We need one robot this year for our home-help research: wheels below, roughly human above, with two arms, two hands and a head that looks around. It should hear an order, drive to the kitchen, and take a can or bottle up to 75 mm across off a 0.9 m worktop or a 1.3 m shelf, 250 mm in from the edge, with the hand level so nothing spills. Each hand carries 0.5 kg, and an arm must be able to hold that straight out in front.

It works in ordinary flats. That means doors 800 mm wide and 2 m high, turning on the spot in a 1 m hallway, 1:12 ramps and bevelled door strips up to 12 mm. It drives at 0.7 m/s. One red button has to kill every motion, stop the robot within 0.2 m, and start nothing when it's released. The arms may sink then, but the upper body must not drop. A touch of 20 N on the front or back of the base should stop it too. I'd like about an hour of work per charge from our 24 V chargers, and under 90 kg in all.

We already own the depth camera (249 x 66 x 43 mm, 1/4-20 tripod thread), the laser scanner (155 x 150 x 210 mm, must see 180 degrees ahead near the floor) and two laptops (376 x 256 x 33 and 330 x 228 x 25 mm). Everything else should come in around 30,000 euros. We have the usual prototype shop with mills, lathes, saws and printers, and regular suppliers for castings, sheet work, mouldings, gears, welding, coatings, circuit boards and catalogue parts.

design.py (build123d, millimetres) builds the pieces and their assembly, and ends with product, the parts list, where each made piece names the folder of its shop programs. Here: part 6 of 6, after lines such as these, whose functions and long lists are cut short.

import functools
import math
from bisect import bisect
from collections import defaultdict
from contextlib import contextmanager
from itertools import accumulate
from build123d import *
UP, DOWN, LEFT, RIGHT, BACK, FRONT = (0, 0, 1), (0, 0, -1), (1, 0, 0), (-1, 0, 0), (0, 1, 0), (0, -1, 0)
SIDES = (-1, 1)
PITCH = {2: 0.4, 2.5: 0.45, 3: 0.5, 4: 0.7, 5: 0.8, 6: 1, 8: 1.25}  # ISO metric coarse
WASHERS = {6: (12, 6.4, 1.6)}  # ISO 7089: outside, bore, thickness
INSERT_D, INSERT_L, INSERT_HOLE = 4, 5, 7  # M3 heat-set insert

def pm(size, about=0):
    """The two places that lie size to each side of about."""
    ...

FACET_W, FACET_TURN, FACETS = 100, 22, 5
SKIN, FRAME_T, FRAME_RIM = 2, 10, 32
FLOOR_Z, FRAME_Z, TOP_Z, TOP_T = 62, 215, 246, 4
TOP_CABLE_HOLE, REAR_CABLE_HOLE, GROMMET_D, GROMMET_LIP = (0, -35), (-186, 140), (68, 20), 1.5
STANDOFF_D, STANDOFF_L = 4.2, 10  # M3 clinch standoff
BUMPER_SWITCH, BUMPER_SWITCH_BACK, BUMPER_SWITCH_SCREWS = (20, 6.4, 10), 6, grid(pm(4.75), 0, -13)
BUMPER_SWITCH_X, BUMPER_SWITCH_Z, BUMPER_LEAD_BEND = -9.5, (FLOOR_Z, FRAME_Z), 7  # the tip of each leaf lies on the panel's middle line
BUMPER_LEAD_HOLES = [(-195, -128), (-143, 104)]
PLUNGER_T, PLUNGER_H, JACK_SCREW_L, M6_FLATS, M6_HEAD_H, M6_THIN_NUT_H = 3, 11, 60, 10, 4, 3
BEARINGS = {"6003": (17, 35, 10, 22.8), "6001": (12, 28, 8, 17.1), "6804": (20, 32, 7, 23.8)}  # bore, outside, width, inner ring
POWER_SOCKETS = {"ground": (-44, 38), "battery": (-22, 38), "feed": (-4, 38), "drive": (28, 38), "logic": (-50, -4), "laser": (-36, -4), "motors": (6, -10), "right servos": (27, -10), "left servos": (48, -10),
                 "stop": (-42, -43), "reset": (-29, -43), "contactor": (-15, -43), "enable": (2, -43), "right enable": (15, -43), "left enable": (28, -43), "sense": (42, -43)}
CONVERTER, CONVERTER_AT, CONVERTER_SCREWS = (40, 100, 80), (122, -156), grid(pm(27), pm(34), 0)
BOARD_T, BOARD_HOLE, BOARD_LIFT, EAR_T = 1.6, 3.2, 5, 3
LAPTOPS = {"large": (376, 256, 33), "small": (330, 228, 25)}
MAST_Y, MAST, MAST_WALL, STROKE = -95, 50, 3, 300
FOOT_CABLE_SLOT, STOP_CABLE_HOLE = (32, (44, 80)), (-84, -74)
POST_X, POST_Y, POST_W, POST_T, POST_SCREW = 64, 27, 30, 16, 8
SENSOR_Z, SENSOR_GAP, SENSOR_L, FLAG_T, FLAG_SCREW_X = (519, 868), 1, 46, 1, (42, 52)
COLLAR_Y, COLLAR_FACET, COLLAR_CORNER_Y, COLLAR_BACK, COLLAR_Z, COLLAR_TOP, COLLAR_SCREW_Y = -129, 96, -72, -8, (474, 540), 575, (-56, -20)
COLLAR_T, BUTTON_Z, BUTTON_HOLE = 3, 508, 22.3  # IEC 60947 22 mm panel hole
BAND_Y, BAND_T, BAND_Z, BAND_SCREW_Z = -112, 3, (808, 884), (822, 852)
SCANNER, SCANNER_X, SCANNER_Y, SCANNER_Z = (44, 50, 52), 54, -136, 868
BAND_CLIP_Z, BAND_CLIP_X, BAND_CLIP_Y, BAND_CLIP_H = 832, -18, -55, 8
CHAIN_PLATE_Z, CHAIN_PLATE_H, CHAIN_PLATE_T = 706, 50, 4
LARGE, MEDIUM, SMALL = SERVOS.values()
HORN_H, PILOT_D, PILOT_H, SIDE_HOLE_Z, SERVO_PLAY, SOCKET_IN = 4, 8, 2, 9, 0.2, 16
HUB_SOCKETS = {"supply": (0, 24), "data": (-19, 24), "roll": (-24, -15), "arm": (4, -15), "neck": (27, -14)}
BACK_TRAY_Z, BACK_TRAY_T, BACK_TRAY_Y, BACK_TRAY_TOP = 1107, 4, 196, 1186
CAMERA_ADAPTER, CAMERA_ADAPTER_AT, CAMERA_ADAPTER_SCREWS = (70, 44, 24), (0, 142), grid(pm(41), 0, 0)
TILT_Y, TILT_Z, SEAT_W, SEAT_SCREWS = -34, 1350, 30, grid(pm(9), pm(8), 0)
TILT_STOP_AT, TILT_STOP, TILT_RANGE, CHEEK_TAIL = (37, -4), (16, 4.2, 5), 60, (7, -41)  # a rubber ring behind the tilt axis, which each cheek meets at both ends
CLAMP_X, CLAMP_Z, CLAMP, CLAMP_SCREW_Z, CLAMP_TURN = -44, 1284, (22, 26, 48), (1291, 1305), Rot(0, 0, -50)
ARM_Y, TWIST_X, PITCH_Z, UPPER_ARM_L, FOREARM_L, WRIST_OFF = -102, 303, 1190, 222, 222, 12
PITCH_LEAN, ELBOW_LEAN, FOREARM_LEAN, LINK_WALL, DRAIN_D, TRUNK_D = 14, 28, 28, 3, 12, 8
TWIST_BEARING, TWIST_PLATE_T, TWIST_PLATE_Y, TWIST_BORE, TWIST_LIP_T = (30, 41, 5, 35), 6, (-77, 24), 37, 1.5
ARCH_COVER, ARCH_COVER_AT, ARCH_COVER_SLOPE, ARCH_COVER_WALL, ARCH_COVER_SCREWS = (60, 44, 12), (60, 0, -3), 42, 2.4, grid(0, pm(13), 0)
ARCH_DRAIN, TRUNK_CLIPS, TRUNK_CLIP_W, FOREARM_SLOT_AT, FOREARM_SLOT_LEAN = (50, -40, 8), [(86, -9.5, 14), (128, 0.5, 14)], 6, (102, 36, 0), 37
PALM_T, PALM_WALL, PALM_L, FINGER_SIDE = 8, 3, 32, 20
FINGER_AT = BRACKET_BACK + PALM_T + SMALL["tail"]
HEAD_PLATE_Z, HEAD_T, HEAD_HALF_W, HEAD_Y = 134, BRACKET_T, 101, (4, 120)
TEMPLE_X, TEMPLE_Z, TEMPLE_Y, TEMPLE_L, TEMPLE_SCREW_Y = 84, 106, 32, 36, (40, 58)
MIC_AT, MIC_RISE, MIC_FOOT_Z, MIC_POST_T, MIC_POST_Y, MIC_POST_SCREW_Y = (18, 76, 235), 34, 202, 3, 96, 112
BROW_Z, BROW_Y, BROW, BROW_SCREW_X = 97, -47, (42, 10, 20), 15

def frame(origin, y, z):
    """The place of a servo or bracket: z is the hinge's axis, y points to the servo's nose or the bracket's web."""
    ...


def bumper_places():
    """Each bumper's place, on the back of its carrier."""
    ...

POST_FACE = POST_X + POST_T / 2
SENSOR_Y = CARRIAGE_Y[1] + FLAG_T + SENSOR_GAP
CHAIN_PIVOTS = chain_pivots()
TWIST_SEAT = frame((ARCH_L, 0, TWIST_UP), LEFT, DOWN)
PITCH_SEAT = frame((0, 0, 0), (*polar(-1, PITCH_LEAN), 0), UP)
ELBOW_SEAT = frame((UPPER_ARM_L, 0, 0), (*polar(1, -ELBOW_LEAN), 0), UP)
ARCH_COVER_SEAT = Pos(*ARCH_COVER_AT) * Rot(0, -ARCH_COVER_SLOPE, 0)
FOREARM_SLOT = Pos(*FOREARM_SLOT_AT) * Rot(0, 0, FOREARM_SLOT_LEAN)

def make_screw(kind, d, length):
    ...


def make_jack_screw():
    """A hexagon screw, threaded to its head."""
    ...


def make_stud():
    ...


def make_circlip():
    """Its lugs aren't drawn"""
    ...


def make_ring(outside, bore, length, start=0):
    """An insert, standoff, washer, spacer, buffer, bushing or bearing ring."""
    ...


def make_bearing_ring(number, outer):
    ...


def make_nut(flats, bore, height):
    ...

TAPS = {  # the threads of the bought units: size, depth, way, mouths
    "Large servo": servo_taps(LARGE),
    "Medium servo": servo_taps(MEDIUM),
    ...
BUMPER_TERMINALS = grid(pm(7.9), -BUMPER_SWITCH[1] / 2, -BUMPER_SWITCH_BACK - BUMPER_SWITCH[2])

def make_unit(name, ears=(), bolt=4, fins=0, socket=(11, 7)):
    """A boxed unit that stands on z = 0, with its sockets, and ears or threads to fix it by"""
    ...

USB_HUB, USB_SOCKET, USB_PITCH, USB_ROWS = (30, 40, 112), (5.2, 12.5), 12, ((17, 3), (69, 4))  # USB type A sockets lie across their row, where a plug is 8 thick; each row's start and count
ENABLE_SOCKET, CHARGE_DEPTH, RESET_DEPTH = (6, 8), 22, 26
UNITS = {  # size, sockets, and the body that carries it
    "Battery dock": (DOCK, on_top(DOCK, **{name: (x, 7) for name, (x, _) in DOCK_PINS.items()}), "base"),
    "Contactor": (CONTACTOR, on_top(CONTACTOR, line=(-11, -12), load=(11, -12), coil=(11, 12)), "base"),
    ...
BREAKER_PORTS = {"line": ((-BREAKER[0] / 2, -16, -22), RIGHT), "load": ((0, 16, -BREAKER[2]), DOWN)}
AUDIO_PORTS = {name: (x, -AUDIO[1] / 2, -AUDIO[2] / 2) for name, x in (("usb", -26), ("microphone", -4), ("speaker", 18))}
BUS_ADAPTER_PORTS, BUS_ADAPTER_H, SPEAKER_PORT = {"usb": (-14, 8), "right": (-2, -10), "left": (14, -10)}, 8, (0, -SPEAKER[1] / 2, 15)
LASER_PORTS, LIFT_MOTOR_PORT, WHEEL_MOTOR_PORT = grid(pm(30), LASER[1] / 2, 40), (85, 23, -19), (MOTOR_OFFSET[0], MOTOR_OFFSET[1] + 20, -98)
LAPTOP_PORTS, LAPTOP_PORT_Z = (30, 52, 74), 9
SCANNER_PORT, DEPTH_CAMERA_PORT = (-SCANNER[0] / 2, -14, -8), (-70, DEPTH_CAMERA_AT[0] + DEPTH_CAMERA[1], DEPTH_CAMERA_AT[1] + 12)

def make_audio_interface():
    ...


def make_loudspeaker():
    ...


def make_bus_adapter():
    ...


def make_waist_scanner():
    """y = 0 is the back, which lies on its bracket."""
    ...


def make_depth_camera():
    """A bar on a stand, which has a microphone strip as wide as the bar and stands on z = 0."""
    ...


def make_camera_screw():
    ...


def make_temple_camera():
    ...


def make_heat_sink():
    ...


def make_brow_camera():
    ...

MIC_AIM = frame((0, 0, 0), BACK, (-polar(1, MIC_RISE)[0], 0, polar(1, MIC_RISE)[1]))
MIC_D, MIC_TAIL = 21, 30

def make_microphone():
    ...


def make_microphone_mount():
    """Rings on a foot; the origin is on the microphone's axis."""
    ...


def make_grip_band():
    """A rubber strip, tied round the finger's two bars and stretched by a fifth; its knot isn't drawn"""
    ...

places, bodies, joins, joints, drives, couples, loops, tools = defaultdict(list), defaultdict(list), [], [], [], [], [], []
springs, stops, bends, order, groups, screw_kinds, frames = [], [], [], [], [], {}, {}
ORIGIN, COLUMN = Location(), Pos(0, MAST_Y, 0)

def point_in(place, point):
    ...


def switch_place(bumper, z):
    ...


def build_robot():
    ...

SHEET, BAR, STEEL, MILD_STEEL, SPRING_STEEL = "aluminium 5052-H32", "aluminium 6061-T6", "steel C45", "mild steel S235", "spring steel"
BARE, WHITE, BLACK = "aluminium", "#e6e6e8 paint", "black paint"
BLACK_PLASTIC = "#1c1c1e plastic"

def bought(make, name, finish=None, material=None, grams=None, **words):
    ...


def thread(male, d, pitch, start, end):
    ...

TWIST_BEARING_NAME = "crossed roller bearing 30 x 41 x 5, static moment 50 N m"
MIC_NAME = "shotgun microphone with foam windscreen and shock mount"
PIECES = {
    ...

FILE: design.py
    "Audio interface": bought(make_audio_interface, "USB audio interface with 3 W amplifier, bus-powered 5 V 0.9 A", "#606064 paint", BAR, 260),
    "Loudspeaker": bought(make_loudspeaker, "boxed loudspeaker 4 ohm 3 W", BLACK_PLASTIC, "ABS", 55),
    "Camera adapter": bought(lambda: make_unit("Camera adapter", CAMERA_ADAPTER_SCREWS, 3, socket=(13, 9)), "power and USB 3 adapter for the depth camera, 12 V 2.7 A", BLACK_PLASTIC, "ABS", 90),
    "Bus adapter": bought(make_bus_adapter, "USB to RS-485 adapter board, two isolated ports, 5 V 0.2 A", "#b0303a paint", "FR4", 16),
    "USB hub": bought(lambda: make_unit("USB hub", socket=USB_SOCKET), "powered USB 3 hub, 7 ports of 5 V 0.9 A, with 60 W USB-C to the host, 12 V and 19 V", "#2c2c30 plastic", "ABS", 140),
    "Waist scanner": bought(make_waist_scanner, "small laser scanner, USB, 5 V 2.5 W", BLACK_PLASTIC, "PC", 160),
    "Depth camera": bought(make_depth_camera, "depth camera Kinect v2 class, 12 V 2.7 A", "#202024 plastic", "ABS", 680),
    "Camera screw": bought(make_camera_screw, "camera screw 1/4-20 x 10", "steel", "stainless steel 304", 5, threads=[thread(True, 6.35, 1.27, (0, 0, 0), (0, 0, -10))]),
    "Temple camera": bought(make_temple_camera, "USB colour camera with lens, 5 V 3 W", BLACK, BAR, 110),
    "Heat sink": bought(make_heat_sink, "heat sink 32 x 38 x 20", BARE, "aluminium 6063-T6", 30),
    "Brow camera": bought(make_brow_camera, "USB microphone array with camera, 5 V", "#8a8c90 paint", "ABS", 14),
    "Microphone": bought(make_microphone, MIC_NAME, "#262628 plastic", "ABS", 55),
    "Microphone mount": bought(make_microphone_mount, MIC_NAME, "#8e2228 plastic", "PA6", 20),
    "Grip band": bought(make_grip_band, "rubber strip 7 x 1.2, tied to a loop of 145", "#d9c68c plastic", "rubber NR", 1.3),
    **{f"Washer M{d}": bought(functools.partial(make_ring, *sizes), f"ISO7089 M{d}") for d, sizes in WASHERS.items()},
    "Nut M4": bought(lambda: make_nut(7, 4, 3.2), "ISO4032 M4"),
    "Thin nut M4": bought(lambda: make_nut(7, 4, 2), "ISO4035 M4"),
    "Thin nut M6": bought(lambda: make_nut(M6_FLATS, 6, M6_THIN_NUT_H), "ISO4035 M6"),
    "Jack screw": bought(make_jack_screw, f"ISO4017 M6x{JACK_SCREW_L}"),
    "Standoff": bought(lambda: make_ring(STANDOFF_D, 3, STANDOFF_L), f"STANDOFF M3x{STANDOFF_L}"),
    "Stud": bought(make_stud, "STUD M4x10"),
    "Tilt stop": bought(lambda: make_ring(*TILT_STOP), "rubber buffer ring 4.2 x 16 x 5", "black rubber", "rubber NBR", 1.2),
    "Circlip": bought(make_circlip, "circlip DIN 471 20 x 1.2", "blackened steel", SPRING_STEEL, 1.3, flexible=True),
    "Twist bearing outer": bought(lambda: make_ring(TWIST_BEARING[1], TWIST_BEARING[3] + 0.2, TWIST_BEARING[2]), TWIST_BEARING_NAME, "steel", "bearing steel 100Cr6", 12),
    "Twist bearing inner": bought(lambda: make_ring(TWIST_BEARING[3], TWIST_BEARING[0], TWIST_BEARING[2]), TWIST_BEARING_NAME, "steel", "bearing steel 100Cr6", 9),
    "Insert": bought(lambda: make_ring(INSERT_D, 3, INSERT_L, -INSERT_L), "INSERT M3x5"),
    **{f"Bearing {number} {'outer' if outer else 'inner'}": bought(functools.partial(make_bearing_ring, number, outer), f"BEARING {number}") for number in BEARINGS for outer in (True, False)},
}


def listed(name):
    """A piece's line in the product, with the tapped holes of a bought unit."""
    entry = dict(PIECES[name][1])
    if name in TAPS:
        entry["threads"] = entry.get("threads", []) + [thread(False, d, PITCH.get(d, 1.27), p, Vector(p) + Vector(way) * depth) for d, depth, way, points in TAPS[name] for p in points]
    return entry


@functools.cache
def shape(make):
    return make()


def copies(name):
    """Every copy of a piece, at its place."""
    piece = shape(PIECES[name][0])
    return [place * piece for place in places[name]]


# ---- Cables ----

BLACK_LEAD, RED_LEAD, ORANGE_LEAD, BLUE_LEAD, GREY_LEAD, WHITE_LEAD = (f"{colour} rubber" for colour in ("#18181a", "#b03028", "#d0702a", "#27488e", "#8c8c92", "#e2e0da"))
CABLE_BOW = 70  # the widest radius that a lead takes round a corner of its way
LOOP_Y = -27  # the plane of the head leads' service loops
CAMERA_LOOP = [(96, -18, 1232), (96, -18, 1194), (46, -18, 1194)]  # the depth camera lead's slack for pan and tilt
HANK = [(12, 745), (12, 615), (-12, 615), (-12, 745)]
PLUG_IN, BOARD_PLUG = 2, 3  # how far a lead reaches into a socket, and how near to a board


def via(on, at, *points):
    """Corners of a cable's way that belong to one body, measured in the place at."""
    return [(on, Vector(point_in(at, p))) for p in points]


def cable(d, finish, *legs):
    """A lead that runs straight from corner to corner, and takes each in as wide an arc as there is room for."""
    corners = [corner for leg in legs for corner in leg]
    runs = [b[1] - a[1] for a, b in zip(corners, corners[1:])]
    turns = [0, *(math.tan(math.radians(a.get_angle(b)) / 2) for a, b in zip(runs, runs[1:])), 0]
    room = [run.length / (a + b + 1e-9) for run, a, b in zip(runs, turns, turns[1:])]
    cuts = [0, *(turn * min(a, b, CABLE_BOW) for turn, a, b in zip(turns[1:], room, room[1:])), 0]
    through = []
    for k, run in enumerate(runs):
        way = run.normalized()
        ends = [(corners[k][0], corners[k][1] + way * cuts[k]), (corners[k + 1][0], corners[k + 1][1] - way * cuts[k + 1])]
        if run.length - cuts[k] - cuts[k + 1] < 2:
            del ends[0 if k == len(runs) - 1 else 1]
        through += [[on, [round(v, 2) for v in p], [round(v, 4) for v in way]] for on, p in ends]
    return {"d": d, "finish": finish, "through": through}


def fixed(*points):
    return via("base", ORIGIN, *points)


def lifted(*points):
    return via("torso", ORIGIN, *points)


def plugged(on, at, point, way, rise):
    """A lead's end in a socket that faces way, and its first corner."""
    return via(on, at, Vector(point) - Vector(way) * PLUG_IN, Vector(point) + Vector(way) * rise)


def port(name, socket, rise, k=0):
    """A socket of copy k of a boxed unit."""
    _, ports, on = UNITS[name]
    return plugged(on, places[name][k], *ports[socket], rise)


def board_port(name, at, rise, k=0):
    on = "base" if name == "Power board" else "torso"
    return via(on, places[name][k], (*at, BOARD_T + BOARD_PLUG), (*at, rise))


def laptop_port(size, s, k, rise):
    w, d, _ = LAPTOPS[size]
    return plugged("base" if size == "large" else "torso", places[f"{size.capitalize()} laptop"][0], (s * w / 2, LAPTOP_PORTS[k] - d, LAPTOP_PORT_Z), (s, 0, 0), rise)


def servo_port(on, at, servo_, side, rise):
    """The socket in the side of a servo that looks along side times its x."""
    return plugged(on, at, (side * servo_["w"] / 2, SOCKET_IN - servo_["tail"], 0), (side, 0, 0), rise)


def riser(x, y, low, high):
    """Straight up through the top plate's hole, the deck's window and the foot plate's hole."""
    return fixed(*((TOP_CABLE_HOLE[0] + x, TOP_CABLE_HOLE[1] + y, z) for z in (low, *[TOP_Z + TOP_T + 4][:high > 280], high)))


def through_chain(x, top):
    """From above the column's foot, link by link, to above the back tray."""
    links = [(f"chain link {k + 1}", Vector(x, *p)) for k, p in enumerate(CHAIN_PIVOTS[1:-1])]
    return fixed((x, TOP_CABLE_HOLE[1] + 1, CHAIN_PLATE_Z + 14)) + links + lifted((x, *CHAIN_PIVOTS[-1]), *((x, CHAIN_PIVOTS[-1][0], z) for z in (BACK_TRAY_Z + BACK_TRAY_T, top)))


def power(socket, rise):
    return board_port("Power board", POWER_SOCKETS[socket], rise)


def supply_cables():
    breaker = {name: functools.partial(plugged, "base", places["Master switch"][0], *socket) for name, socket in BREAKER_PORTS.items()}
    return [
        cable(9, RED_LEAD, port("Battery dock", "plus", 46), breaker["line"](42)[::-1]),
        cable(9, RED_LEAD, breaker["load"](30), fixed((146, 100, 174), (140, 60, 214)), power("battery", 70)[::-1]),
        cable(9, RED_LEAD, power("feed", 42), fixed((142, 68, 178)), port("Contactor", "line", 34)[::-1]),
        cable(9, RED_LEAD, port("Contactor", "load", 56), power("drive", 44)[::-1]),
        cable(9, BLACK_LEAD, port("Battery dock", "minus", 39), power("ground", 68)[::-1]),
        cable(4, BLACK_LEAD, plugged("base", places["Charge socket"][0], (0, 0, -CHARGE_DEPTH), DOWN, 20), port("Battery dock", "charge", 30)[::-1]),
        cable(10, RED_LEAD, power("motors", 58), port("Motor driver", "supply", 37)[::-1]),
        cable(10, RED_LEAD, power("right servos", 42), fixed((80, -71, 190), (-98, -71, 190)), port("Servo converter", "inlet", 38)[::-1]),
        cable(10, RED_LEAD, power("left servos", 42), port("Servo converter", "inlet", 38, 1)[::-1]),
        cable(7, RED_LEAD, power("logic", 30), fixed((20, 66, 179), (-135, 72, 179)), port("Logic converter", "inlet", 33)[::-1]),
        cable(4, BLACK_LEAD, power("laser", 22), plugged("base", places["Laser scanner"][0], LASER_PORTS[1], BACK, 40)[::-1]),
        cable(4, BLACK_LEAD, port("Logic converter", "computer", 72), port("Base computer", "supply", 30)[::-1]),
        cable(3, BLACK_LEAD, port("Logic converter", "switch", 30), rear_riser(3, -4, 200, 300), fixed((-180, 118, 420), (-172, 84, 500)), port("Network switch", "supply", 44)[::-1]),
        cable(4, BLACK_LEAD, port("Logic converter", "laptop", 30), rear_riser(2, 4, 200, 290), fixed((-226, 190, 316)), laptop_port("large", -1, 2, 36)[::-1]),
    ]


def rear_riser(x, y, low, high):
    return fixed(*((REAR_CABLE_HOLE[0] + x, REAR_CABLE_HOLE[1] + y, z) for z in (low, TOP_Z - 4, TOP_Z + 8, high)))


def stop_cables():
    hole = (STOP_CABLE_HOLE[0], MAST_Y + STOP_CABLE_HOLE[1])
    button = [(x, MAST_Y + COLLAR_Y + 17, BUTTON_Z) for x in (-45, -10)]
    leads = [
        cable(5, BLACK_LEAD, power("stop", 33), riser(8, -16, 182, 372), fixed((*hole, 372), (*hole, 490), *button)),
        cable(3, GREY_LEAD, power("enable", 43), port("Motor driver", "enable", 18)[::-1]),
        cable(3, GREY_LEAD, power("reset", 30), fixed((84, -34, 179), (140, -34, 179), (153, -34, 179), (150, 100, 158), (150, 138, 158)), plugged("base", places["Reset button"][0], (0, 0, -RESET_DEPTH), DOWN, 66)[::-1]),
        cable(4, BLACK_LEAD, power("contactor", 21), fixed((100, -38, 170), (158, -38, 168), (158, 100, 148), (148, 130, 146), (152, 182, 150)), port("Contactor", "coil", 20)[::-1]),
        cable(3, GREY_LEAD, power("sense", 84), fixed((20, 50, 234)), port("Base computer", "sense", 24)[::-1]),
        cable(3, GREY_LEAD, power("right enable", 52), fixed((86, -73, 201), (-100, -73, 201)), port("Servo converter", "enable", 46)[::-1]),
        cable(3, GREY_LEAD, power("left enable", 30), port("Servo converter", "enable", 27, 1)[::-1]),
    ]
    rows, lane = (bumper_places()[:FACETS][::-1], bumper_places()[FACETS:]), BUMPER_TERMINALS[0][2] - BUMPER_LEAD_BEND
    turn = FACET_W / 2 + (lane - SKIN) * math.tan(math.radians(FACET_TURN / 2))
    for row, s, hole, socket, way in zip(rows, SIDES, BUMPER_LEAD_HOLES, ("front_bumpers", "rear_bumpers"), ((-156, -108, 184), (-140, 92, 190))):
        ways = (fixed((*hole, FLOOR_Z - 13), (*hole, FLOOR_Z), (*hole, 110), way), fixed((way[0] + 8, way[1], 198)))
        for z, x, home in zip(BUMPER_SWITCH_Z, pm(2.5), ways):
            inlets, outlets = ([plugged("base", switch_place(at, z), end, DOWN, BUMPER_LEAD_BEND) for at in row] for end in BUMPER_TERMINALS[::s])
            plug = [(on, p + (x, 0, 0)) for on, p in port("Motor driver", socket, 18)] + home[::-1]
            leads += [cable(3, GREY_LEAD, out, via("base", at, (s * turn, z - BUMPER_SWITCH[1] / 2, lane)), into[::-1]) for at, out, into in zip(row, outlets, [*inlets[1:], plug])]
    return leads


def base_cables():
    front, side = BAND_Y - BAND_CLIP_H / 2, -POST_FACE - BAND_T - BAND_CLIP_H / 2
    hank = [(side - 0.8 * k, MAST_Y + POST_Y + y, z) for k, (y, z) in enumerate(HANK * 2 + HANK[:1])]  # the waist scanner's spare lead, tied to the right post
    leads = [
        cable(4, GREY_LEAD, plugged("base", places["Laser scanner"][0], LASER_PORTS[0], BACK, 20), fixed((-58, -60, 171), (-58, -60, 232)), port("Base computer", "laser", 40)[::-1]),
        cable(4, GREY_LEAD, port("Motor driver", "data", 48), port("Base computer", "driver", 30)[::-1]),
        cable(3, GREY_LEAD, port("Base computer", "sonar", 30), riser(-13, 24, 232, 262), fixed((-100, -11, 262), (-100, -215, 262), (-62, -228, 262), (-66, -243.5, 262))),
        cable(6, BLACK_LEAD, port("Motor driver", "lift", 22), fixed((-44, -50, 196)), riser(-8, -25, 202, 290), fixed((70, -70, 340), (85, -70, 422)), plugged("base", places["Lift motor"][0], LIFT_MOTOR_PORT, BACK, 45)[::-1]),
        cable(3, GREY_LEAD, plugged("base", COLUMN * Pos(SCANNER_X, SCANNER_Y, SCANNER_Z), SCANNER_PORT, RIGHT, 14),
              via("base", COLUMN, *((x, y, BAND_CLIP_Z) for x, y in ((10, front), (BAND_CLIP_X + 11, front), (side + 10, front), (side, front), (side, front + 10), (side, BAND_CLIP_Y + 10)))),
              fixed((-82, -70, 834), *hank, (-88, -34, 600), (-130, 60, 540), (-214, 130, 470)), laptop_port("large", -1, 0, 26)[::-1]),
        cable(5, BLUE_LEAD, port("Network switch", "computer", 26), fixed((-190, 72, 482), (-206, 104, 430), (-200, 118, 350)), rear_riser(-3.5, -1, 212, 290)[::-1], port("Base computer", "network", 30)[::-1]),
        cable(5, BLUE_LEAD, port("Network switch", "laptop", 36), fixed((-196, 50, 490), (-222, 104, 450), (-222, 102, 285), (-214, 146, 285), (-213, 158, 345)), laptop_port("large", -1, 1, 25)[::-1]),
    ]
    for motor, socket in zip(places["Wheel motor"], ("right_wheel", "left_wheel")):
        leads.append(cable(8, BLACK_LEAD, plugged("swing", motor, WHEEL_MOTOR_PORT, BACK, 20), via("base", motor, Vector(WHEEL_MOTOR_PORT) + (0, 93, 0)), port("Motor driver", socket, 24)[::-1]))
    for z, x, socket, lane in zip(SENSOR_Z, (15, 9), ("low_limit", "high_limit"), (-10, -16)):
        end = MAST_Y + SENSOR_Y + SENSOR_L
        way = fixed((POST_X, end, z), (POST_X, end + 14, z), (POST_X - 6, end + 14, z - 25), *[(POST_X - 6, end + 24, 560)][:z > 600])
        leads.append(cable(3, GREY_LEAD, way, riser(x, 16, 203, 480)[::-1], fixed((-8, lane, 203), (-80, lane, 198)), port("Motor driver", socket, 24)[::-1]))
    return leads


def servo_hub(s, socket, rise):
    return board_port("Servo hub", HUB_SOCKETS[socket], rise, SIDES.index(s))


def audio(socket, rise):
    return plugged("torso", places["Audio interface"][0], AUDIO_PORTS[socket], FRONT, rise)


def bus_adapter(socket, rise):
    return plugged("torso", places["Bus adapter"][0], (*BUS_ADAPTER_PORTS[socket], BUS_ADAPTER_H), UP, rise)


def lift_cables():
    feeds = [cable(12, RED_LEAD, port("Servo converter", "outlet", 60, k), fixed((s * CONVERTER_AT[0], TOP_CABLE_HOLE[1] + 1, 212)), riser(19 * s, 1, 212, 400), through_chain(19 * s, 1158), servo_hub(s, "supply", 42)[::-1])
             for k, s in enumerate(SIDES)]
    return feeds + [
        cable(6, BLACK_LEAD, port("Logic converter", "hub", 82), fixed((-150, 52, 228), (-8, 44, 222)), riser(-8, 1, 222, 400), through_chain(-8, 1176), lifted((-120, -10, 1180)), port("USB hub", "supply", 32)[::-1]),
        cable(4, BLACK_LEAD, port("Logic converter", "camera", 54), fixed((-140, 84, 202), (0, 70, 204), (0, 30, 222)), riser(0, 1, 222, 400), through_chain(0, 1152), port("Camera adapter", "supply", 17)[::-1]),
        cable(5, BLUE_LEAD, port("Network switch", "torso", 50), fixed((7, TOP_CABLE_HOLE[1] + 1, 550)), through_chain(7, 1176), lifted((100, -14, 1180), (195, -10, 1190)), laptop_port("small", 1, 0, 30)[::-1]),
        cable(4, BLACK_LEAD, port("USB hub", "laptop", 16), lifted((-195, 0, 1170)), laptop_port("small", -1, 0, 30)[::-1]),
        cable(3, BLACK_LEAD, port("USB hub", 2, 22), audio("usb", 16)[::-1]),
        cable(4, BLACK_LEAD, port("USB hub", 1, 26), lifted((-80, -66, 1066), (-80, -63, 1128), (-46, -52, 1128), (-44, 4, 1125)), port("Camera adapter", "usb", 15)[::-1]),
        cable(3, ORANGE_LEAD, port("USB hub", 3, 48), lifted((-156, -150, 1160)), bus_adapter("usb", 14)[::-1]),
        cable(3, ORANGE_LEAD, bus_adapter("right", 12), lifted((-60, -148, 1134), (-50, -110, 1134), (-66, -72, 1142), (-58, -50, 1142)), servo_hub(-1, "data", 24)[::-1]),
        cable(3, ORANGE_LEAD, bus_adapter("left", 12), lifted((-40, -148, 1130), (136, -122, 1130), (134, -72, 1140)), servo_hub(1, "data", 24)[::-1]),
        cable(4, BLACK_LEAD, audio("speaker", 32), lifted((-42, -94, 1090), (-34, -134, 1110)), plugged("torso", places["Loudspeaker"][0], SPEAKER_PORT, FRONT, 30)[::-1]),
    ]


def arm_cables(side, s):
    """Two leads to the roll pair, and the trunk down the arm. It has a fused core for each servo, which leaves it in a tap, with the return and the data pair spliced on."""
    shoulder, upper, fore, hand = (f"{side} {link}" for link in ("shoulder", "upper arm", "forearm", "hand"))
    arch, socket = frames[shoulder], FOREARM_L - MEDIUM["tail"] + SOCKET_IN
    on_arch, on_bone, on_fore, on_hand = (functools.partial(via, link, frames[link]) for link in (shoulder, upper, fore, hand))
    first, second = map(Vector, TRUNK_CLIPS)

    def covered(*xs):
        return via(shoulder, arch * ARCH_COVER_SEAT, *((x, 0, ARCH_COVER_WALL + TRUNK_D / 2 - ARCH_COVER[2]) for x in xs))

    def clipped(*shares):
        return on_bone(*(first + (second - first) * share for share in shares))

    def slotted(z, *xs):
        return via(fore, frames[fore] * FOREARM_SLOT, *((x, 0, z) for x in xs))

    leads = [
        cable(TRUNK_D, BLACK_LEAD, servo_hub(s, "arm", 30), lifted((s * 84, -84, 1144), (s * 60, -106, 1094), (s * 118, -106, 1094)), covered(-62, -30, 5, 22), on_arch((128, 0, -17)), on_bone((52, -10, -s * 80), (6, -84, -s * 26)),
              clipped(-0.8, -0.1, 1.08, 1.45), on_bone((204, -52, 14)), slotted(0, -84, -44, 0)),
        cable(4, BLACK_LEAD, on_arch((96, 0, 1), (118, s * 44, -4)), servo_port(shoulder, arch * TWIST_SEAT, LARGE, s, 24)[::-1]),
        cable(4, BLACK_LEAD, clipped(-0.2), on_bone((64, -32, 2)), servo_port(upper, frames[upper] * PITCH_SEAT, LARGE, -1, 26)[::-1]),
        cable(4, BLACK_LEAD, clipped(1.2), on_bone((152, -20, 0)), servo_port(upper, frames[upper] * ELBOW_SEAT, LARGE, 1, 24)[::-1]),
        cable(4, BLACK_LEAD, slotted(0, 0, 38, 58), on_fore((152, 70, s * 42), (socket - 20, WRIST_OFF, s * 38), (socket + 3, WRIST_OFF, s * (MEDIUM["w"] / 2 - PLUG_IN)))),  # an angled plug keeps it out of the palm's way
    ]
    for f in SIDES:
        finger = frames[hand] * frame((FINGER_AT, 0, f * FINGER_SIDE), LEFT, FRONT)
        leads += [cable(5, BLACK_LEAD, servo_hub(s, "roll", 32 + 6 * f), servo_port("torso", frames[f"{side} roll", f], LARGE, -s * f, 34)[::-1]),
                  cable(4, RED_LEAD, slotted(4.5 * f, 0, 38, 50), on_fore((205, 52, f * 5)), on_hand((30, 44, f * 22), (52, 26, f * 58)), servo_port(hand, finger, SMALL, -f, 18)[::-1])]
    return leads

def head_cables():
    head, neck = functools.partial(via, "head", frames["head"]), functools.partial(via, "neck", frames["neck"])
    ear = TEMPLE_Y + TEMPLE_L

    def clamped(x, y, drop):
        """Down through the yellow clamp."""
        return via("neck", frames["neck"] * CLAMP_TURN, *((CLAMP_X + x, y, CLAMP_Z + z) for z in (CLAMP[2] + 12, CLAMP[2] - 4, 3, -drop)))

    def loop(k):
        """Behind the shoulder frame, down and up again: loop k, which pays out for pan and tilt"""
        down, up, low, high = 36 - 7 * k, -40 + 7 * k, BACK_TRAY_Z + 12 + 7 * k, 1174 + 6 * k
        return (down, LOOP_Y, 1268 - 5 * k), (down, LOOP_Y, low), (up, LOOP_Y, low), (up, LOOP_Y, high)

    def looped(k):
        """By loop k to the USB hub."""
        way, socket = loop(k), port("USB hub", 6 - k, 14 + 7 * k)
        plug, high = socket[1][1], way[-1][2]
        return lifted(*way, (plug.X, plug.Y, high)) + socket[::-1]

    camera = (DEPTH_CAMERA_PORT[0], DEPTH_CAMERA_PORT[1], HEAD_PLATE_Z + HEAD_T + DEPTH_CAMERA_PORT[2])
    microphone = Pos(*MIC_AT) * MIC_AIM
    return [
        cable(4, RED_LEAD, servo_hub(-1, "neck", 20), lifted((-72, -100, 1136), (-26, -132, 1138), (-20, -160, 1180), (22, -166, 1250)), neck((24, -52, 1294), (44, 0, 1296), (36, 42, 1316), (0, 44, 1350), (0, 40, 1392)),
              servo_port("neck", frames["neck"] * frame((0, TILT_Y, TILT_Z), FRONT, LEFT), LARGE, 1, 22)[::-1]),
        cable(4, ORANGE_LEAD, servo_hub(1, "neck", 44), lifted((44, -60, 1186)), servo_port("torso", frames["pan"], MEDIUM, -1, 22)[::-1]),
        cable(5, BLACK_LEAD, plugged("head", frames["head"], camera, BACK, 44), head((-72, 116, 104), (-56, 44, 40)), neck((-90, 60, 1330)), lifted((-66, -16, 1236), *CAMERA_LOOP, (46, -26, 1125), (42, 2, 1125)), port("Camera adapter", "camera", 14)[::-1]),
        cable(3, WHITE_LEAD, plugged("head", frames["head"], (TEMPLE_X, ear, TEMPLE_Z), BACK, 30), head((0, 98, 70), (-14, 56, 40)), clamped(-4, 3.5, 10), looped(0)),
        cable(4, BLACK_LEAD, plugged("head", frames["head"], (-TEMPLE_X, ear, TEMPLE_Z), BACK, 36), head((-84, 96, 62)), clamped(-4, -3, 16), looped(1)),
        cable(3, GREY_LEAD, head((0, BROW_Y, BROW_Z), (0, 28, BROW_Z), (-44, 28, 92), (-40, 20, 50)), clamped(1, 3.5, 20), looped(2)),
        cable(4, WHITE_LEAD, via("head", frames["head"] * microphone, (0, 0, -MIC_TAIL), (0, 0, -MIC_TAIL - 32)), head((70, 110, 170), (40, 140, 130), (-26, 104, 60)), clamped(1, -3, 26),
              lifted((-8, LOOP_Y + 2, 1258), *loop(3)[1:], (-46, -56, 1182), (-84, -66, 1124), (-96, -74, 1110)), audio("microphone", 21)[::-1]),
    ]


def make_cables():
    return supply_cables() + stop_cables() + base_cables() + lift_cables() + arm_cables("right", -1) + arm_cables("left", 1) + head_cables()


if __name__ == "__main__":
    rolling = build_robot()
    PIECES.update({name: bought(functools.partial(make_screw, kind, d, length), f"{kind} M{d}x{length}") for name, (kind, d, length) in screw_kinds.items()})

    assembly = Compound(children=[
        *copies("Floor plate"),  # Floor plate
        *copies("Drive plate"),  # Drive plate
        *copies("Swing knuckle"),  # Swing knuckle
        *copies("Swing hanger"),  # Swing hanger
        *copies("Floor bridge"),  # Floor bridge
        *copies("Drive spring"),  # Drive spring
        *copies("Spring seat"),  # Spring seat
        *copies("Spring plunger"),  # Spring plunger
        *copies("Spring bar"),  # Spring bar
        *copies("Bumper spring"),  # Bumper spring
        *copies("Skirt frame"),  # Skirt frame
        *copies("Top plate"),  # Top plate
        *copies("Hatch"),  # Hatch
        *copies("Bumper panel"),  # Bumper panel
        *copies("Bumper carrier"),  # Bumper carrier
        *copies("Side panel"),  # Side panel
        *copies("Base upright"),  # Base upright
        *copies("Cross bar"),  # Cross bar
        *copies("Deck rail"),  # Deck rail
        *copies("Stiffener"),  # Stiffener
        *copies("Deck"),  # Deck
        *copies("Hood band"),  # Hood band
        *copies("Hood lug"),  # Hood lug
        *copies("Hood top"),  # Hood top
        *copies("Laser bracket"),  # Laser bracket
        *copies("Battery strap"),  # Battery strap
        *copies("Battery stop"),  # Battery stop
        *copies("Electronics tray"),  # Electronics tray
        *copies("Power board"),  # Power board
        *copies("Drive housing"),  # Drive housing
        *copies("Bearing retainer"),  # Bearing retainer
        *copies("Axle"),  # Axle
        *copies("Bearing spacer"),  # Bearing spacer
        *copies("Wheel spacer"),  # Wheel spacer
        *copies("Top plate post"),  # Top plate post
        *copies("Laptop shelf"),  # Laptop shelf
        *copies("Large laptop tab"),  # Large laptop tab
        *copies("Small laptop tab"),  # Small laptop tab
        *copies("Shelf arm"),  # Shelf arm
        *copies("Foot plate"),  # Foot plate
        *copies("Rod foot"),  # Rod foot
        *copies("Column post"),  # Column post
        *copies("Left gusset"),  # Left gusset
        *copies("Right gusset"),  # Right gusset
        *copies("Collar"),  # Collar
        *copies("Waist band"),  # Waist band
        *copies("Scanner bracket"),  # Scanner bracket
        *copies("Chain plate"),  # Chain plate
        *copies("Top block"),  # Top block
        *copies("Post cap"),  # Post cap
        *copies("Carriage"),  # Carriage
        *copies("Switch flag"),  # Switch flag
        *copies("Mast"),  # Mast
        *copies("Mast plug"),  # Mast plug
        *copies("Tie rod"),  # Tie rod
        *copies("Cross head"),  # Cross head
        *copies("Thrust block"),  # Thrust block
        *copies("Thrust cap"),  # Thrust cap
        *copies("Thrust post"),  # Thrust post
        *copies("Nut spacer"),  # Nut spacer
        *copies("Drive cover"),  # Drive cover
        *copies("Push tube"),  # Push tube
        *copies("Tube cuff"),  # Tube cuff
        *copies("Tube plug"),  # Tube plug
        *copies("Guide bush"),  # Guide bush
        *copies("Chest shield"),  # Chest shield
        *copies("Lower shoulder plate"),  # Lower shoulder plate
        *copies("Upper shoulder plate"),  # Upper shoulder plate
        *copies("Neck rim"),  # Neck rim
        *copies("Shoulder spacer"),  # Shoulder spacer
        *copies("Apron"),  # Apron
        *copies("Servo hub"),  # Servo hub
        *copies("Back tray"),  # Back tray
        *copies("Hub box"),  # Hub box
        *copies("Roll bracket"),  # Roll bracket
        *copies("Shoulder bracket"),  # Shoulder bracket
        *copies("Elbow bracket"),  # Elbow bracket
        *copies("Black wrist bracket"),  # Black wrist bracket
        *copies("Blue wrist bracket"),  # Blue wrist bracket
        *copies("Arch"),  # Arch
        *copies("Arch cover"),  # Arch cover
        *copies("Twist plate"),  # Twist plate
        *copies("Twist cap"),  # Twist cap
        *copies("Twist hub"),  # Twist hub
        *copies("Twist spacer"),  # Twist spacer
        *copies("Pitch ring"),  # Pitch ring
        *copies("Pitch sun"),  # Pitch sun
        *copies("Pitch planet"),  # Pitch planet
        *copies("Pitch carrier"),  # Pitch carrier
        *copies("Upper arm"),  # Upper arm
        *copies("Forearm"),  # Forearm
        *copies("Wrist cheek"),  # Wrist cheek
        *copies("Palm"),  # Palm
        *copies("Blue finger mount"),  # Blue finger mount
        *copies("Pale finger mount"),  # Pale finger mount
        *copies("Finger"),  # Finger
        *copies("Blue finger tip"),  # Blue finger tip
        *copies("Pale finger tip"),  # Pale finger tip
        *copies("Neck plate"),  # Neck plate
        *copies("Neck cap"),  # Neck cap
        *copies("Neck post"),  # Neck post
        *copies("Pan hub"),  # Pan hub
        *copies("Pan shaft"),  # Pan shaft
        *copies("Cable clamp"),  # Cable clamp
        *copies("Tilt seat"),  # Tilt seat
        *copies("Left head cheek"),  # Left head cheek
        *copies("Right head cheek"),  # Right head cheek
        *copies("Head plate"),  # Head plate
        *copies("Microphone post"),  # Microphone post
        *copies("Mask"),  # Mask
        *copies("Eye"),  # Eye
        *copies("Mouth plate"),  # Mouth plate
        *copies("Large servo"),  # Large servo
        *copies("Large horn"),  # Large horn
        *copies("Large single horn"),  # Large single horn
        *copies("Pitch horn"),  # Pitch horn
        *copies("Pitch idler"),  # Pitch idler
        *copies("Gear pin"),  # Gear pin
        *copies("Sun bush"),  # Sun bush
        *copies("Medium servo"),  # Medium servo
        *copies("Medium horn"),  # Medium horn
        *copies("Medium single horn"),  # Medium single horn
        *copies("Small servo"),  # Small servo
        *copies("Small horn"),  # Small horn
        *copies("Wheel"),  # Wheel
        *copies("Wheel motor"),  # Wheel motor
        *copies("Wheel motor shaft"),  # Wheel motor shaft
        *copies("Swing pin"),  # Swing pin
        *copies("Swing bush"),  # Swing bush
        *copies("Bumper pin"),  # Bumper pin
        *copies("Bumper switch"),  # Bumper switch
        *copies("Bumper lever"),  # Bumper lever
        *copies("Key"),  # Key
        *copies("Axle washer"),  # Axle washer
        *copies("Caster plate"),  # Caster plate
        *copies("Caster fork"),  # Caster fork
        *copies("Caster wheel"),  # Caster wheel
        *copies("Battery"),  # Battery
        *copies("Battery dock"),  # Battery dock
        *copies("Thumb screw"),  # Thumb screw
        *copies("Master switch"),  # Master switch
        *copies("Contactor"),  # Contactor
        *copies("Reset button"),  # Reset button
        *copies("Reset nut"),  # Reset nut
        *copies("Charge socket"),  # Charge socket
        *copies("Base computer"),  # Base computer
        *copies("Motor driver"),  # Motor driver
        *copies("Servo converter"),  # Servo converter
        *copies("Logic converter"),  # Logic converter
        *copies("Laser scanner"),  # Laser scanner
        *copies("Sonar row"),  # Sonar row
        *copies("Edge trim"),  # Edge trim
        *copies("Grommet 68"),  # Grommet 68
        *copies("Grommet 20"),  # Grommet 20
        *copies("Shelf pad"),  # Shelf pad
        *copies("Rest pad"),  # Rest pad
        *copies("Front cable clip"),  # Front cable clip
        *copies("Side cable clip"),  # Side cable clip
        *copies("Board spacer"),  # Board spacer
        *copies("Network switch"),  # Network switch
        *copies("Large laptop"),  # Large laptop
        *copies("Small laptop"),  # Small laptop
        *copies("Stop switch"),  # Stop switch
        *copies("Stop button"),  # Stop button
        *copies("Stop switch nut"),  # Stop switch nut
        *copies("Lift motor"),  # Lift motor
        *copies("Lift motor shaft"),  # Lift motor shaft
        *copies("Coupling"),  # Coupling
        *copies("Lead screw"),  # Lead screw
        *copies("Lead nut"),  # Lead nut
        *copies("Lock nut"),  # Lock nut
        *copies("Guide washer"),  # Guide washer
        *copies("Guide rod"),  # Guide rod
        *copies("Ball bushing"),  # Ball bushing
        *copies("Buffer"),  # Buffer
        *copies("Limit switch"),  # Limit switch
        *copies("Switch nut"),  # Switch nut
        *copies("Chain link"),  # Chain link
        *copies("Chain foot"),  # Chain foot
        *copies("Chain head"),  # Chain head
        *copies("Chain pin"),  # Chain pin
        *copies("Audio interface"),  # Audio interface
        *copies("Loudspeaker"),  # Loudspeaker
        *copies("Camera adapter"),  # Camera adapter
        *copies("Bus adapter"),  # Bus adapter
        *copies("USB hub"),  # USB hub
        *copies("Waist scanner"),  # Waist scanner
        *copies("Depth camera"),  # Depth camera
        *copies("Camera screw"),  # Camera screw
        *copies("Temple camera"),  # Temple camera
        *copies("Heat sink"),  # Heat sink
        *copies("Brow camera"),  # Brow camera
        *copies("Microphone"),  # Microphone
        *copies("Microphone mount"),  # Microphone mount
        *copies("Grip band"),  # Grip band
        *copies("Washer M6"),  # Washer M6
        *copies("Nut M4"),  # Nut M4
        *copies("Thin nut M4"),  # Thin nut M4
        *copies("Thin nut M6"),  # Thin nut M6
        *copies("Jack screw"),  # Jack screw
        *copies("Standoff"),  # Standoff
        *copies("Stud"),  # Stud
        *copies("Tilt stop"),  # Tilt stop
        *copies("Circlip"),  # Circlip
        *copies("Twist bearing outer"),  # Twist bearing outer
        *copies("Twist bearing inner"),  # Twist bearing inner
        *copies("Insert"),  # Insert
        *copies("Bearing 6003 outer"),  # Bearing 6003 outer
        *copies("Bearing 6003 inner"),  # Bearing 6003 inner
        *copies("Bearing 6001 outer"),  # Bearing 6001 outer
        *copies("Bearing 6001 inner"),  # Bearing 6001 inner
        *copies("Bearing 6804 outer"),  # Bearing 6804 outer
        *copies("Bearing 6804 inner"),  # Bearing 6804 inner
        *copies("Cap screw M2x6"),  # Cap screw M2x6
        *copies("Cap screw M4x20"),  # Cap screw M4x20
        *copies("Cap screw M5x16"),  # Cap screw M5x16
        *copies("Cap screw M5x20"),  # Cap screw M5x20
        *copies("Cap screw M5x30"),  # Cap screw M5x30
        *copies("Cap screw M5x50"),  # Cap screw M5x50
        *copies("Cap screw M6x22"),  # Cap screw M6x22
        *copies("Cap screw M6x25"),  # Cap screw M6x25
        *copies("Cap screw M6x30"),  # Cap screw M6x30
        *copies("Cap screw M6x35"),  # Cap screw M6x35
        *copies("Cap screw M6x50"),  # Cap screw M6x50
        *copies("Cap screw M6x80"),  # Cap screw M6x80
        *copies("Cap screw M8x35"),  # Cap screw M8x35
        *copies("Button screw M2.5x6"),  # Button screw M2.5x6
        *copies("Button screw M2.5x8"),  # Button screw M2.5x8
        *copies("Button screw M2.5x10"),  # Button screw M2.5x10
        *copies("Button screw M2.5x12"),  # Button screw M2.5x12
        *copies("Button screw M2.5x16"),  # Button screw M2.5x16
        *copies("Button screw M3x6"),  # Button screw M3x6
        *copies("Button screw M3x8"),  # Button screw M3x8
        *copies("Button screw M3x10"),  # Button screw M3x10
        *copies("Button screw M3x12"),  # Button screw M3x12
        *copies("Button screw M3x16"),  # Button screw M3x16
        *copies("Button screw M4x6"),  # Button screw M4x6
        *copies("Button screw M4x8"),  # Button screw M4x8
        *copies("Button screw M4x10"),  # Button screw M4x10
        *copies("Button screw M4x12"),  # Button screw M4x12
        *copies("Button screw M4x14"),  # Button screw M4x14
        *copies("Button screw M4x16"),  # Button screw M4x16
        *copies("Button screw M4x20"),  # Button screw M4x20
        *copies("Button screw M4x35"),  # Button screw M4x35
        *copies("Button screw M5x10"),  # Button screw M5x10
        *copies("Button screw M5x12"),  # Button screw M5x12
        *copies("Button screw M5x16"),  # Button screw M5x16
        *copies("Button screw M5x20"),  # Button screw M5x20
        *copies("Button screw M5x35"),  # Button screw M5x35
        *copies("Button screw M6x12"),  # Button screw M6x12
        *copies("Button screw M6x16"),  # Button screw M6x16
        *copies("Button screw M6x20"),  # Button screw M6x20
        *copies("Button screw M6x25"),  # Button screw M6x25
        *copies("Countersunk screw M3x6"),  # Countersunk screw M3x6
        *copies("Countersunk screw M3x12"),  # Countersunk screw M3x12
        *copies("Countersunk screw M4x10"),  # Countersunk screw M4x10
        *copies("Countersunk screw M5x20"),  # Countersunk screw M5x20
        *copies("Set screw M6x10"),  # Set screw M6x10
    ])

    product = {
        "name": "Golem-III wheeled humanoid service robot",
        "yearly": 1,
        "pieces": {name: listed(name) for name in PIECES},
        "bodies": {"base": bodies["base"], **bodies},
        # Every thread in metal, the lift's lock nut too, is set with medium thread locker, and every bearing seat with retaining compound; joins has no word for these
        "joins": joins,
        "joints": joints,
        "loops": loops,
        "couples": couples,
        "stops": stops,
        "springs": springs,
        "bends": bends,
        "drives": drives,
        "tools": tools,
        "rolls": {"along": list(FRONT), "wheels": rolling},
        # Supply: battery 24 V 22 Ah, behind its own 125 A fuse. It has no leads: it slides onto its dock, with the master switch off. From there its plus goes through the master switch,
        # a 100 A breaker, to the power board, and its minus straight there; these and the contactor's two wires are 25 mm2. The battery gives 51 A with every drive at its rated load,
        # and 102 A for the seconds that all could be at their peak together. The charge socket has a lead to the dock and a fused contact of its own, for a 5 A charger.
        # - Drive rail, 24 V, 39 A rated and 91 A peak, through the 100 A contactor; three branches, each with a 30 A blade fuse, an XT60 plug and 4 mm2:
        #   - Motor driver, 15 A rated and 30 A peak, limited to 12.5 A for each wheel and 5 A for the lift; it ramps the wheels at 1 m/s2. By its tilt sensor the base computer holds a descent to 0.4 m/s, and by its map it slows to that ahead of each marked ramp. One lead to each motor holds its
        #     encoder's and its brake's cores. Both limit switches go to the driver's inputs, and so do the bumpers of each end, two rows of five closed contacts
        #     that one plug puts in series; a bumper stops the wheels toward its side. The lift's brake holds the torso even without friction in its screw and worm.
        #   - Two servo converters, 14.8 V 50 A, each through the chain in 6 mm2 to the servo hub of its side: 19 A rated and 46 A peak. A hub has a blade fuse for each of its nine
        #     servos, and each has a 0.5 mm2 core from that fuse to its plug: 7.5 A for the two of the roll, twist, pitch, elbow, wrist, and tilt (right) or pan (left), which draw
        #     6.3 A at most, and 3 A for each finger (1.7 A). The arm's trunk holds six of these cores, a 2.5 mm2 return (27.5 A peak) and the data pair. No servo's socket
        #     carries another's current, and each servo has its own driver, encoder and current limit.
        # - Stop circuit: the reset button pulls in the run relay, through the stop button's first contact and the contactor's mirror contact, which is open if the contactor has
        #   welded. That relay charges the drive rail through a 0.3 A PTC fuse and 10 ohm, while the converters, the driver and its brakes are still off and draw 0.1 A. At 18 V,
        #   after 0.2 s, a second relay on the rail pulls in; it holds the first, and feeds the contactor's coil from the battery through the stop button's second contact. Only the
        #   closed contactor's auxiliary contact enables the driver and both converters, and tells the base computer. If the rail doesn't rise, nothing holds when the reset button
        #   is let go, and while it is held the PTC fuse keeps the resistor under its 5 W. The stop button cuts all drives and lets the brakes of the wheels and the lift fall in; the wheels' stop the robot
        #   within 0.15 m from its working speed and 1 m from its top speed, and hold it on a 1:12 ramp. Releasing it starts nothing.
        #   Arms and head have no brakes; they sink against their gears' drag until they hang, or lie on their rubber stops.
        # - Logic rail, 24 V 12 A, which stays on. 2 A fuse: laser scanner. 15 A fuse: logic converter, 12 V to the base computer, the network switch and, through the chain, the
        #   depth camera's adapter; 19 V to the large laptop; both through the chain to the USB hub, which feeds the small laptop by USB-C.
        # Data: laser, sonar (fed by its port), motor driver and stop circuit to the base computer; base computer and both laptops to the network switch; waist scanner to the large
        # laptop; camera adapter, temple and brow cameras, audio interface (with microphone and loudspeaker) and bus adapter (RS-485 to both servo hubs) to the USB hub.
        # But for the battery's five wires, each cable has several cores, its return among them, and ends in a keyed plug that isn't drawn
        "cables": make_cables(),
        "order": order,
        "show": [
            {"move": {"roll": 300, "head pan": 20, "head tilt": -45, "lift": 160}, "seconds": 1.5},
            {"move": {"right shoulder pitch": 40, "right elbow": 25, "right outer finger": 25, "right inner finger": 25, "left shoulder roll": 25, "left elbow": 50, "left outer finger": 30, "left inner finger": 30}, "seconds": 1.3},
            {"move": {"right outer finger": 2, "right inner finger": 2, "right wrist": -15}, "seconds": 0.7},
            {"move": {"right shoulder pitch": 15, "right elbow": 65, "right arm twist": 25, "right shoulder roll": 12, "left shoulder pitch": 45, "left arm twist": -30, "left wrist": 35, "head pan": 55, "head tilt": -15}, "seconds": 1.3},
            {"move": {"roll": 0, "lift": 0, "head pan": 0, "head tilt": 0, "left outer finger": 0, "left inner finger": 0}, "seconds": 1.4},
        ],
        "spec": {"grams": 72000, "volts": 24},
    }
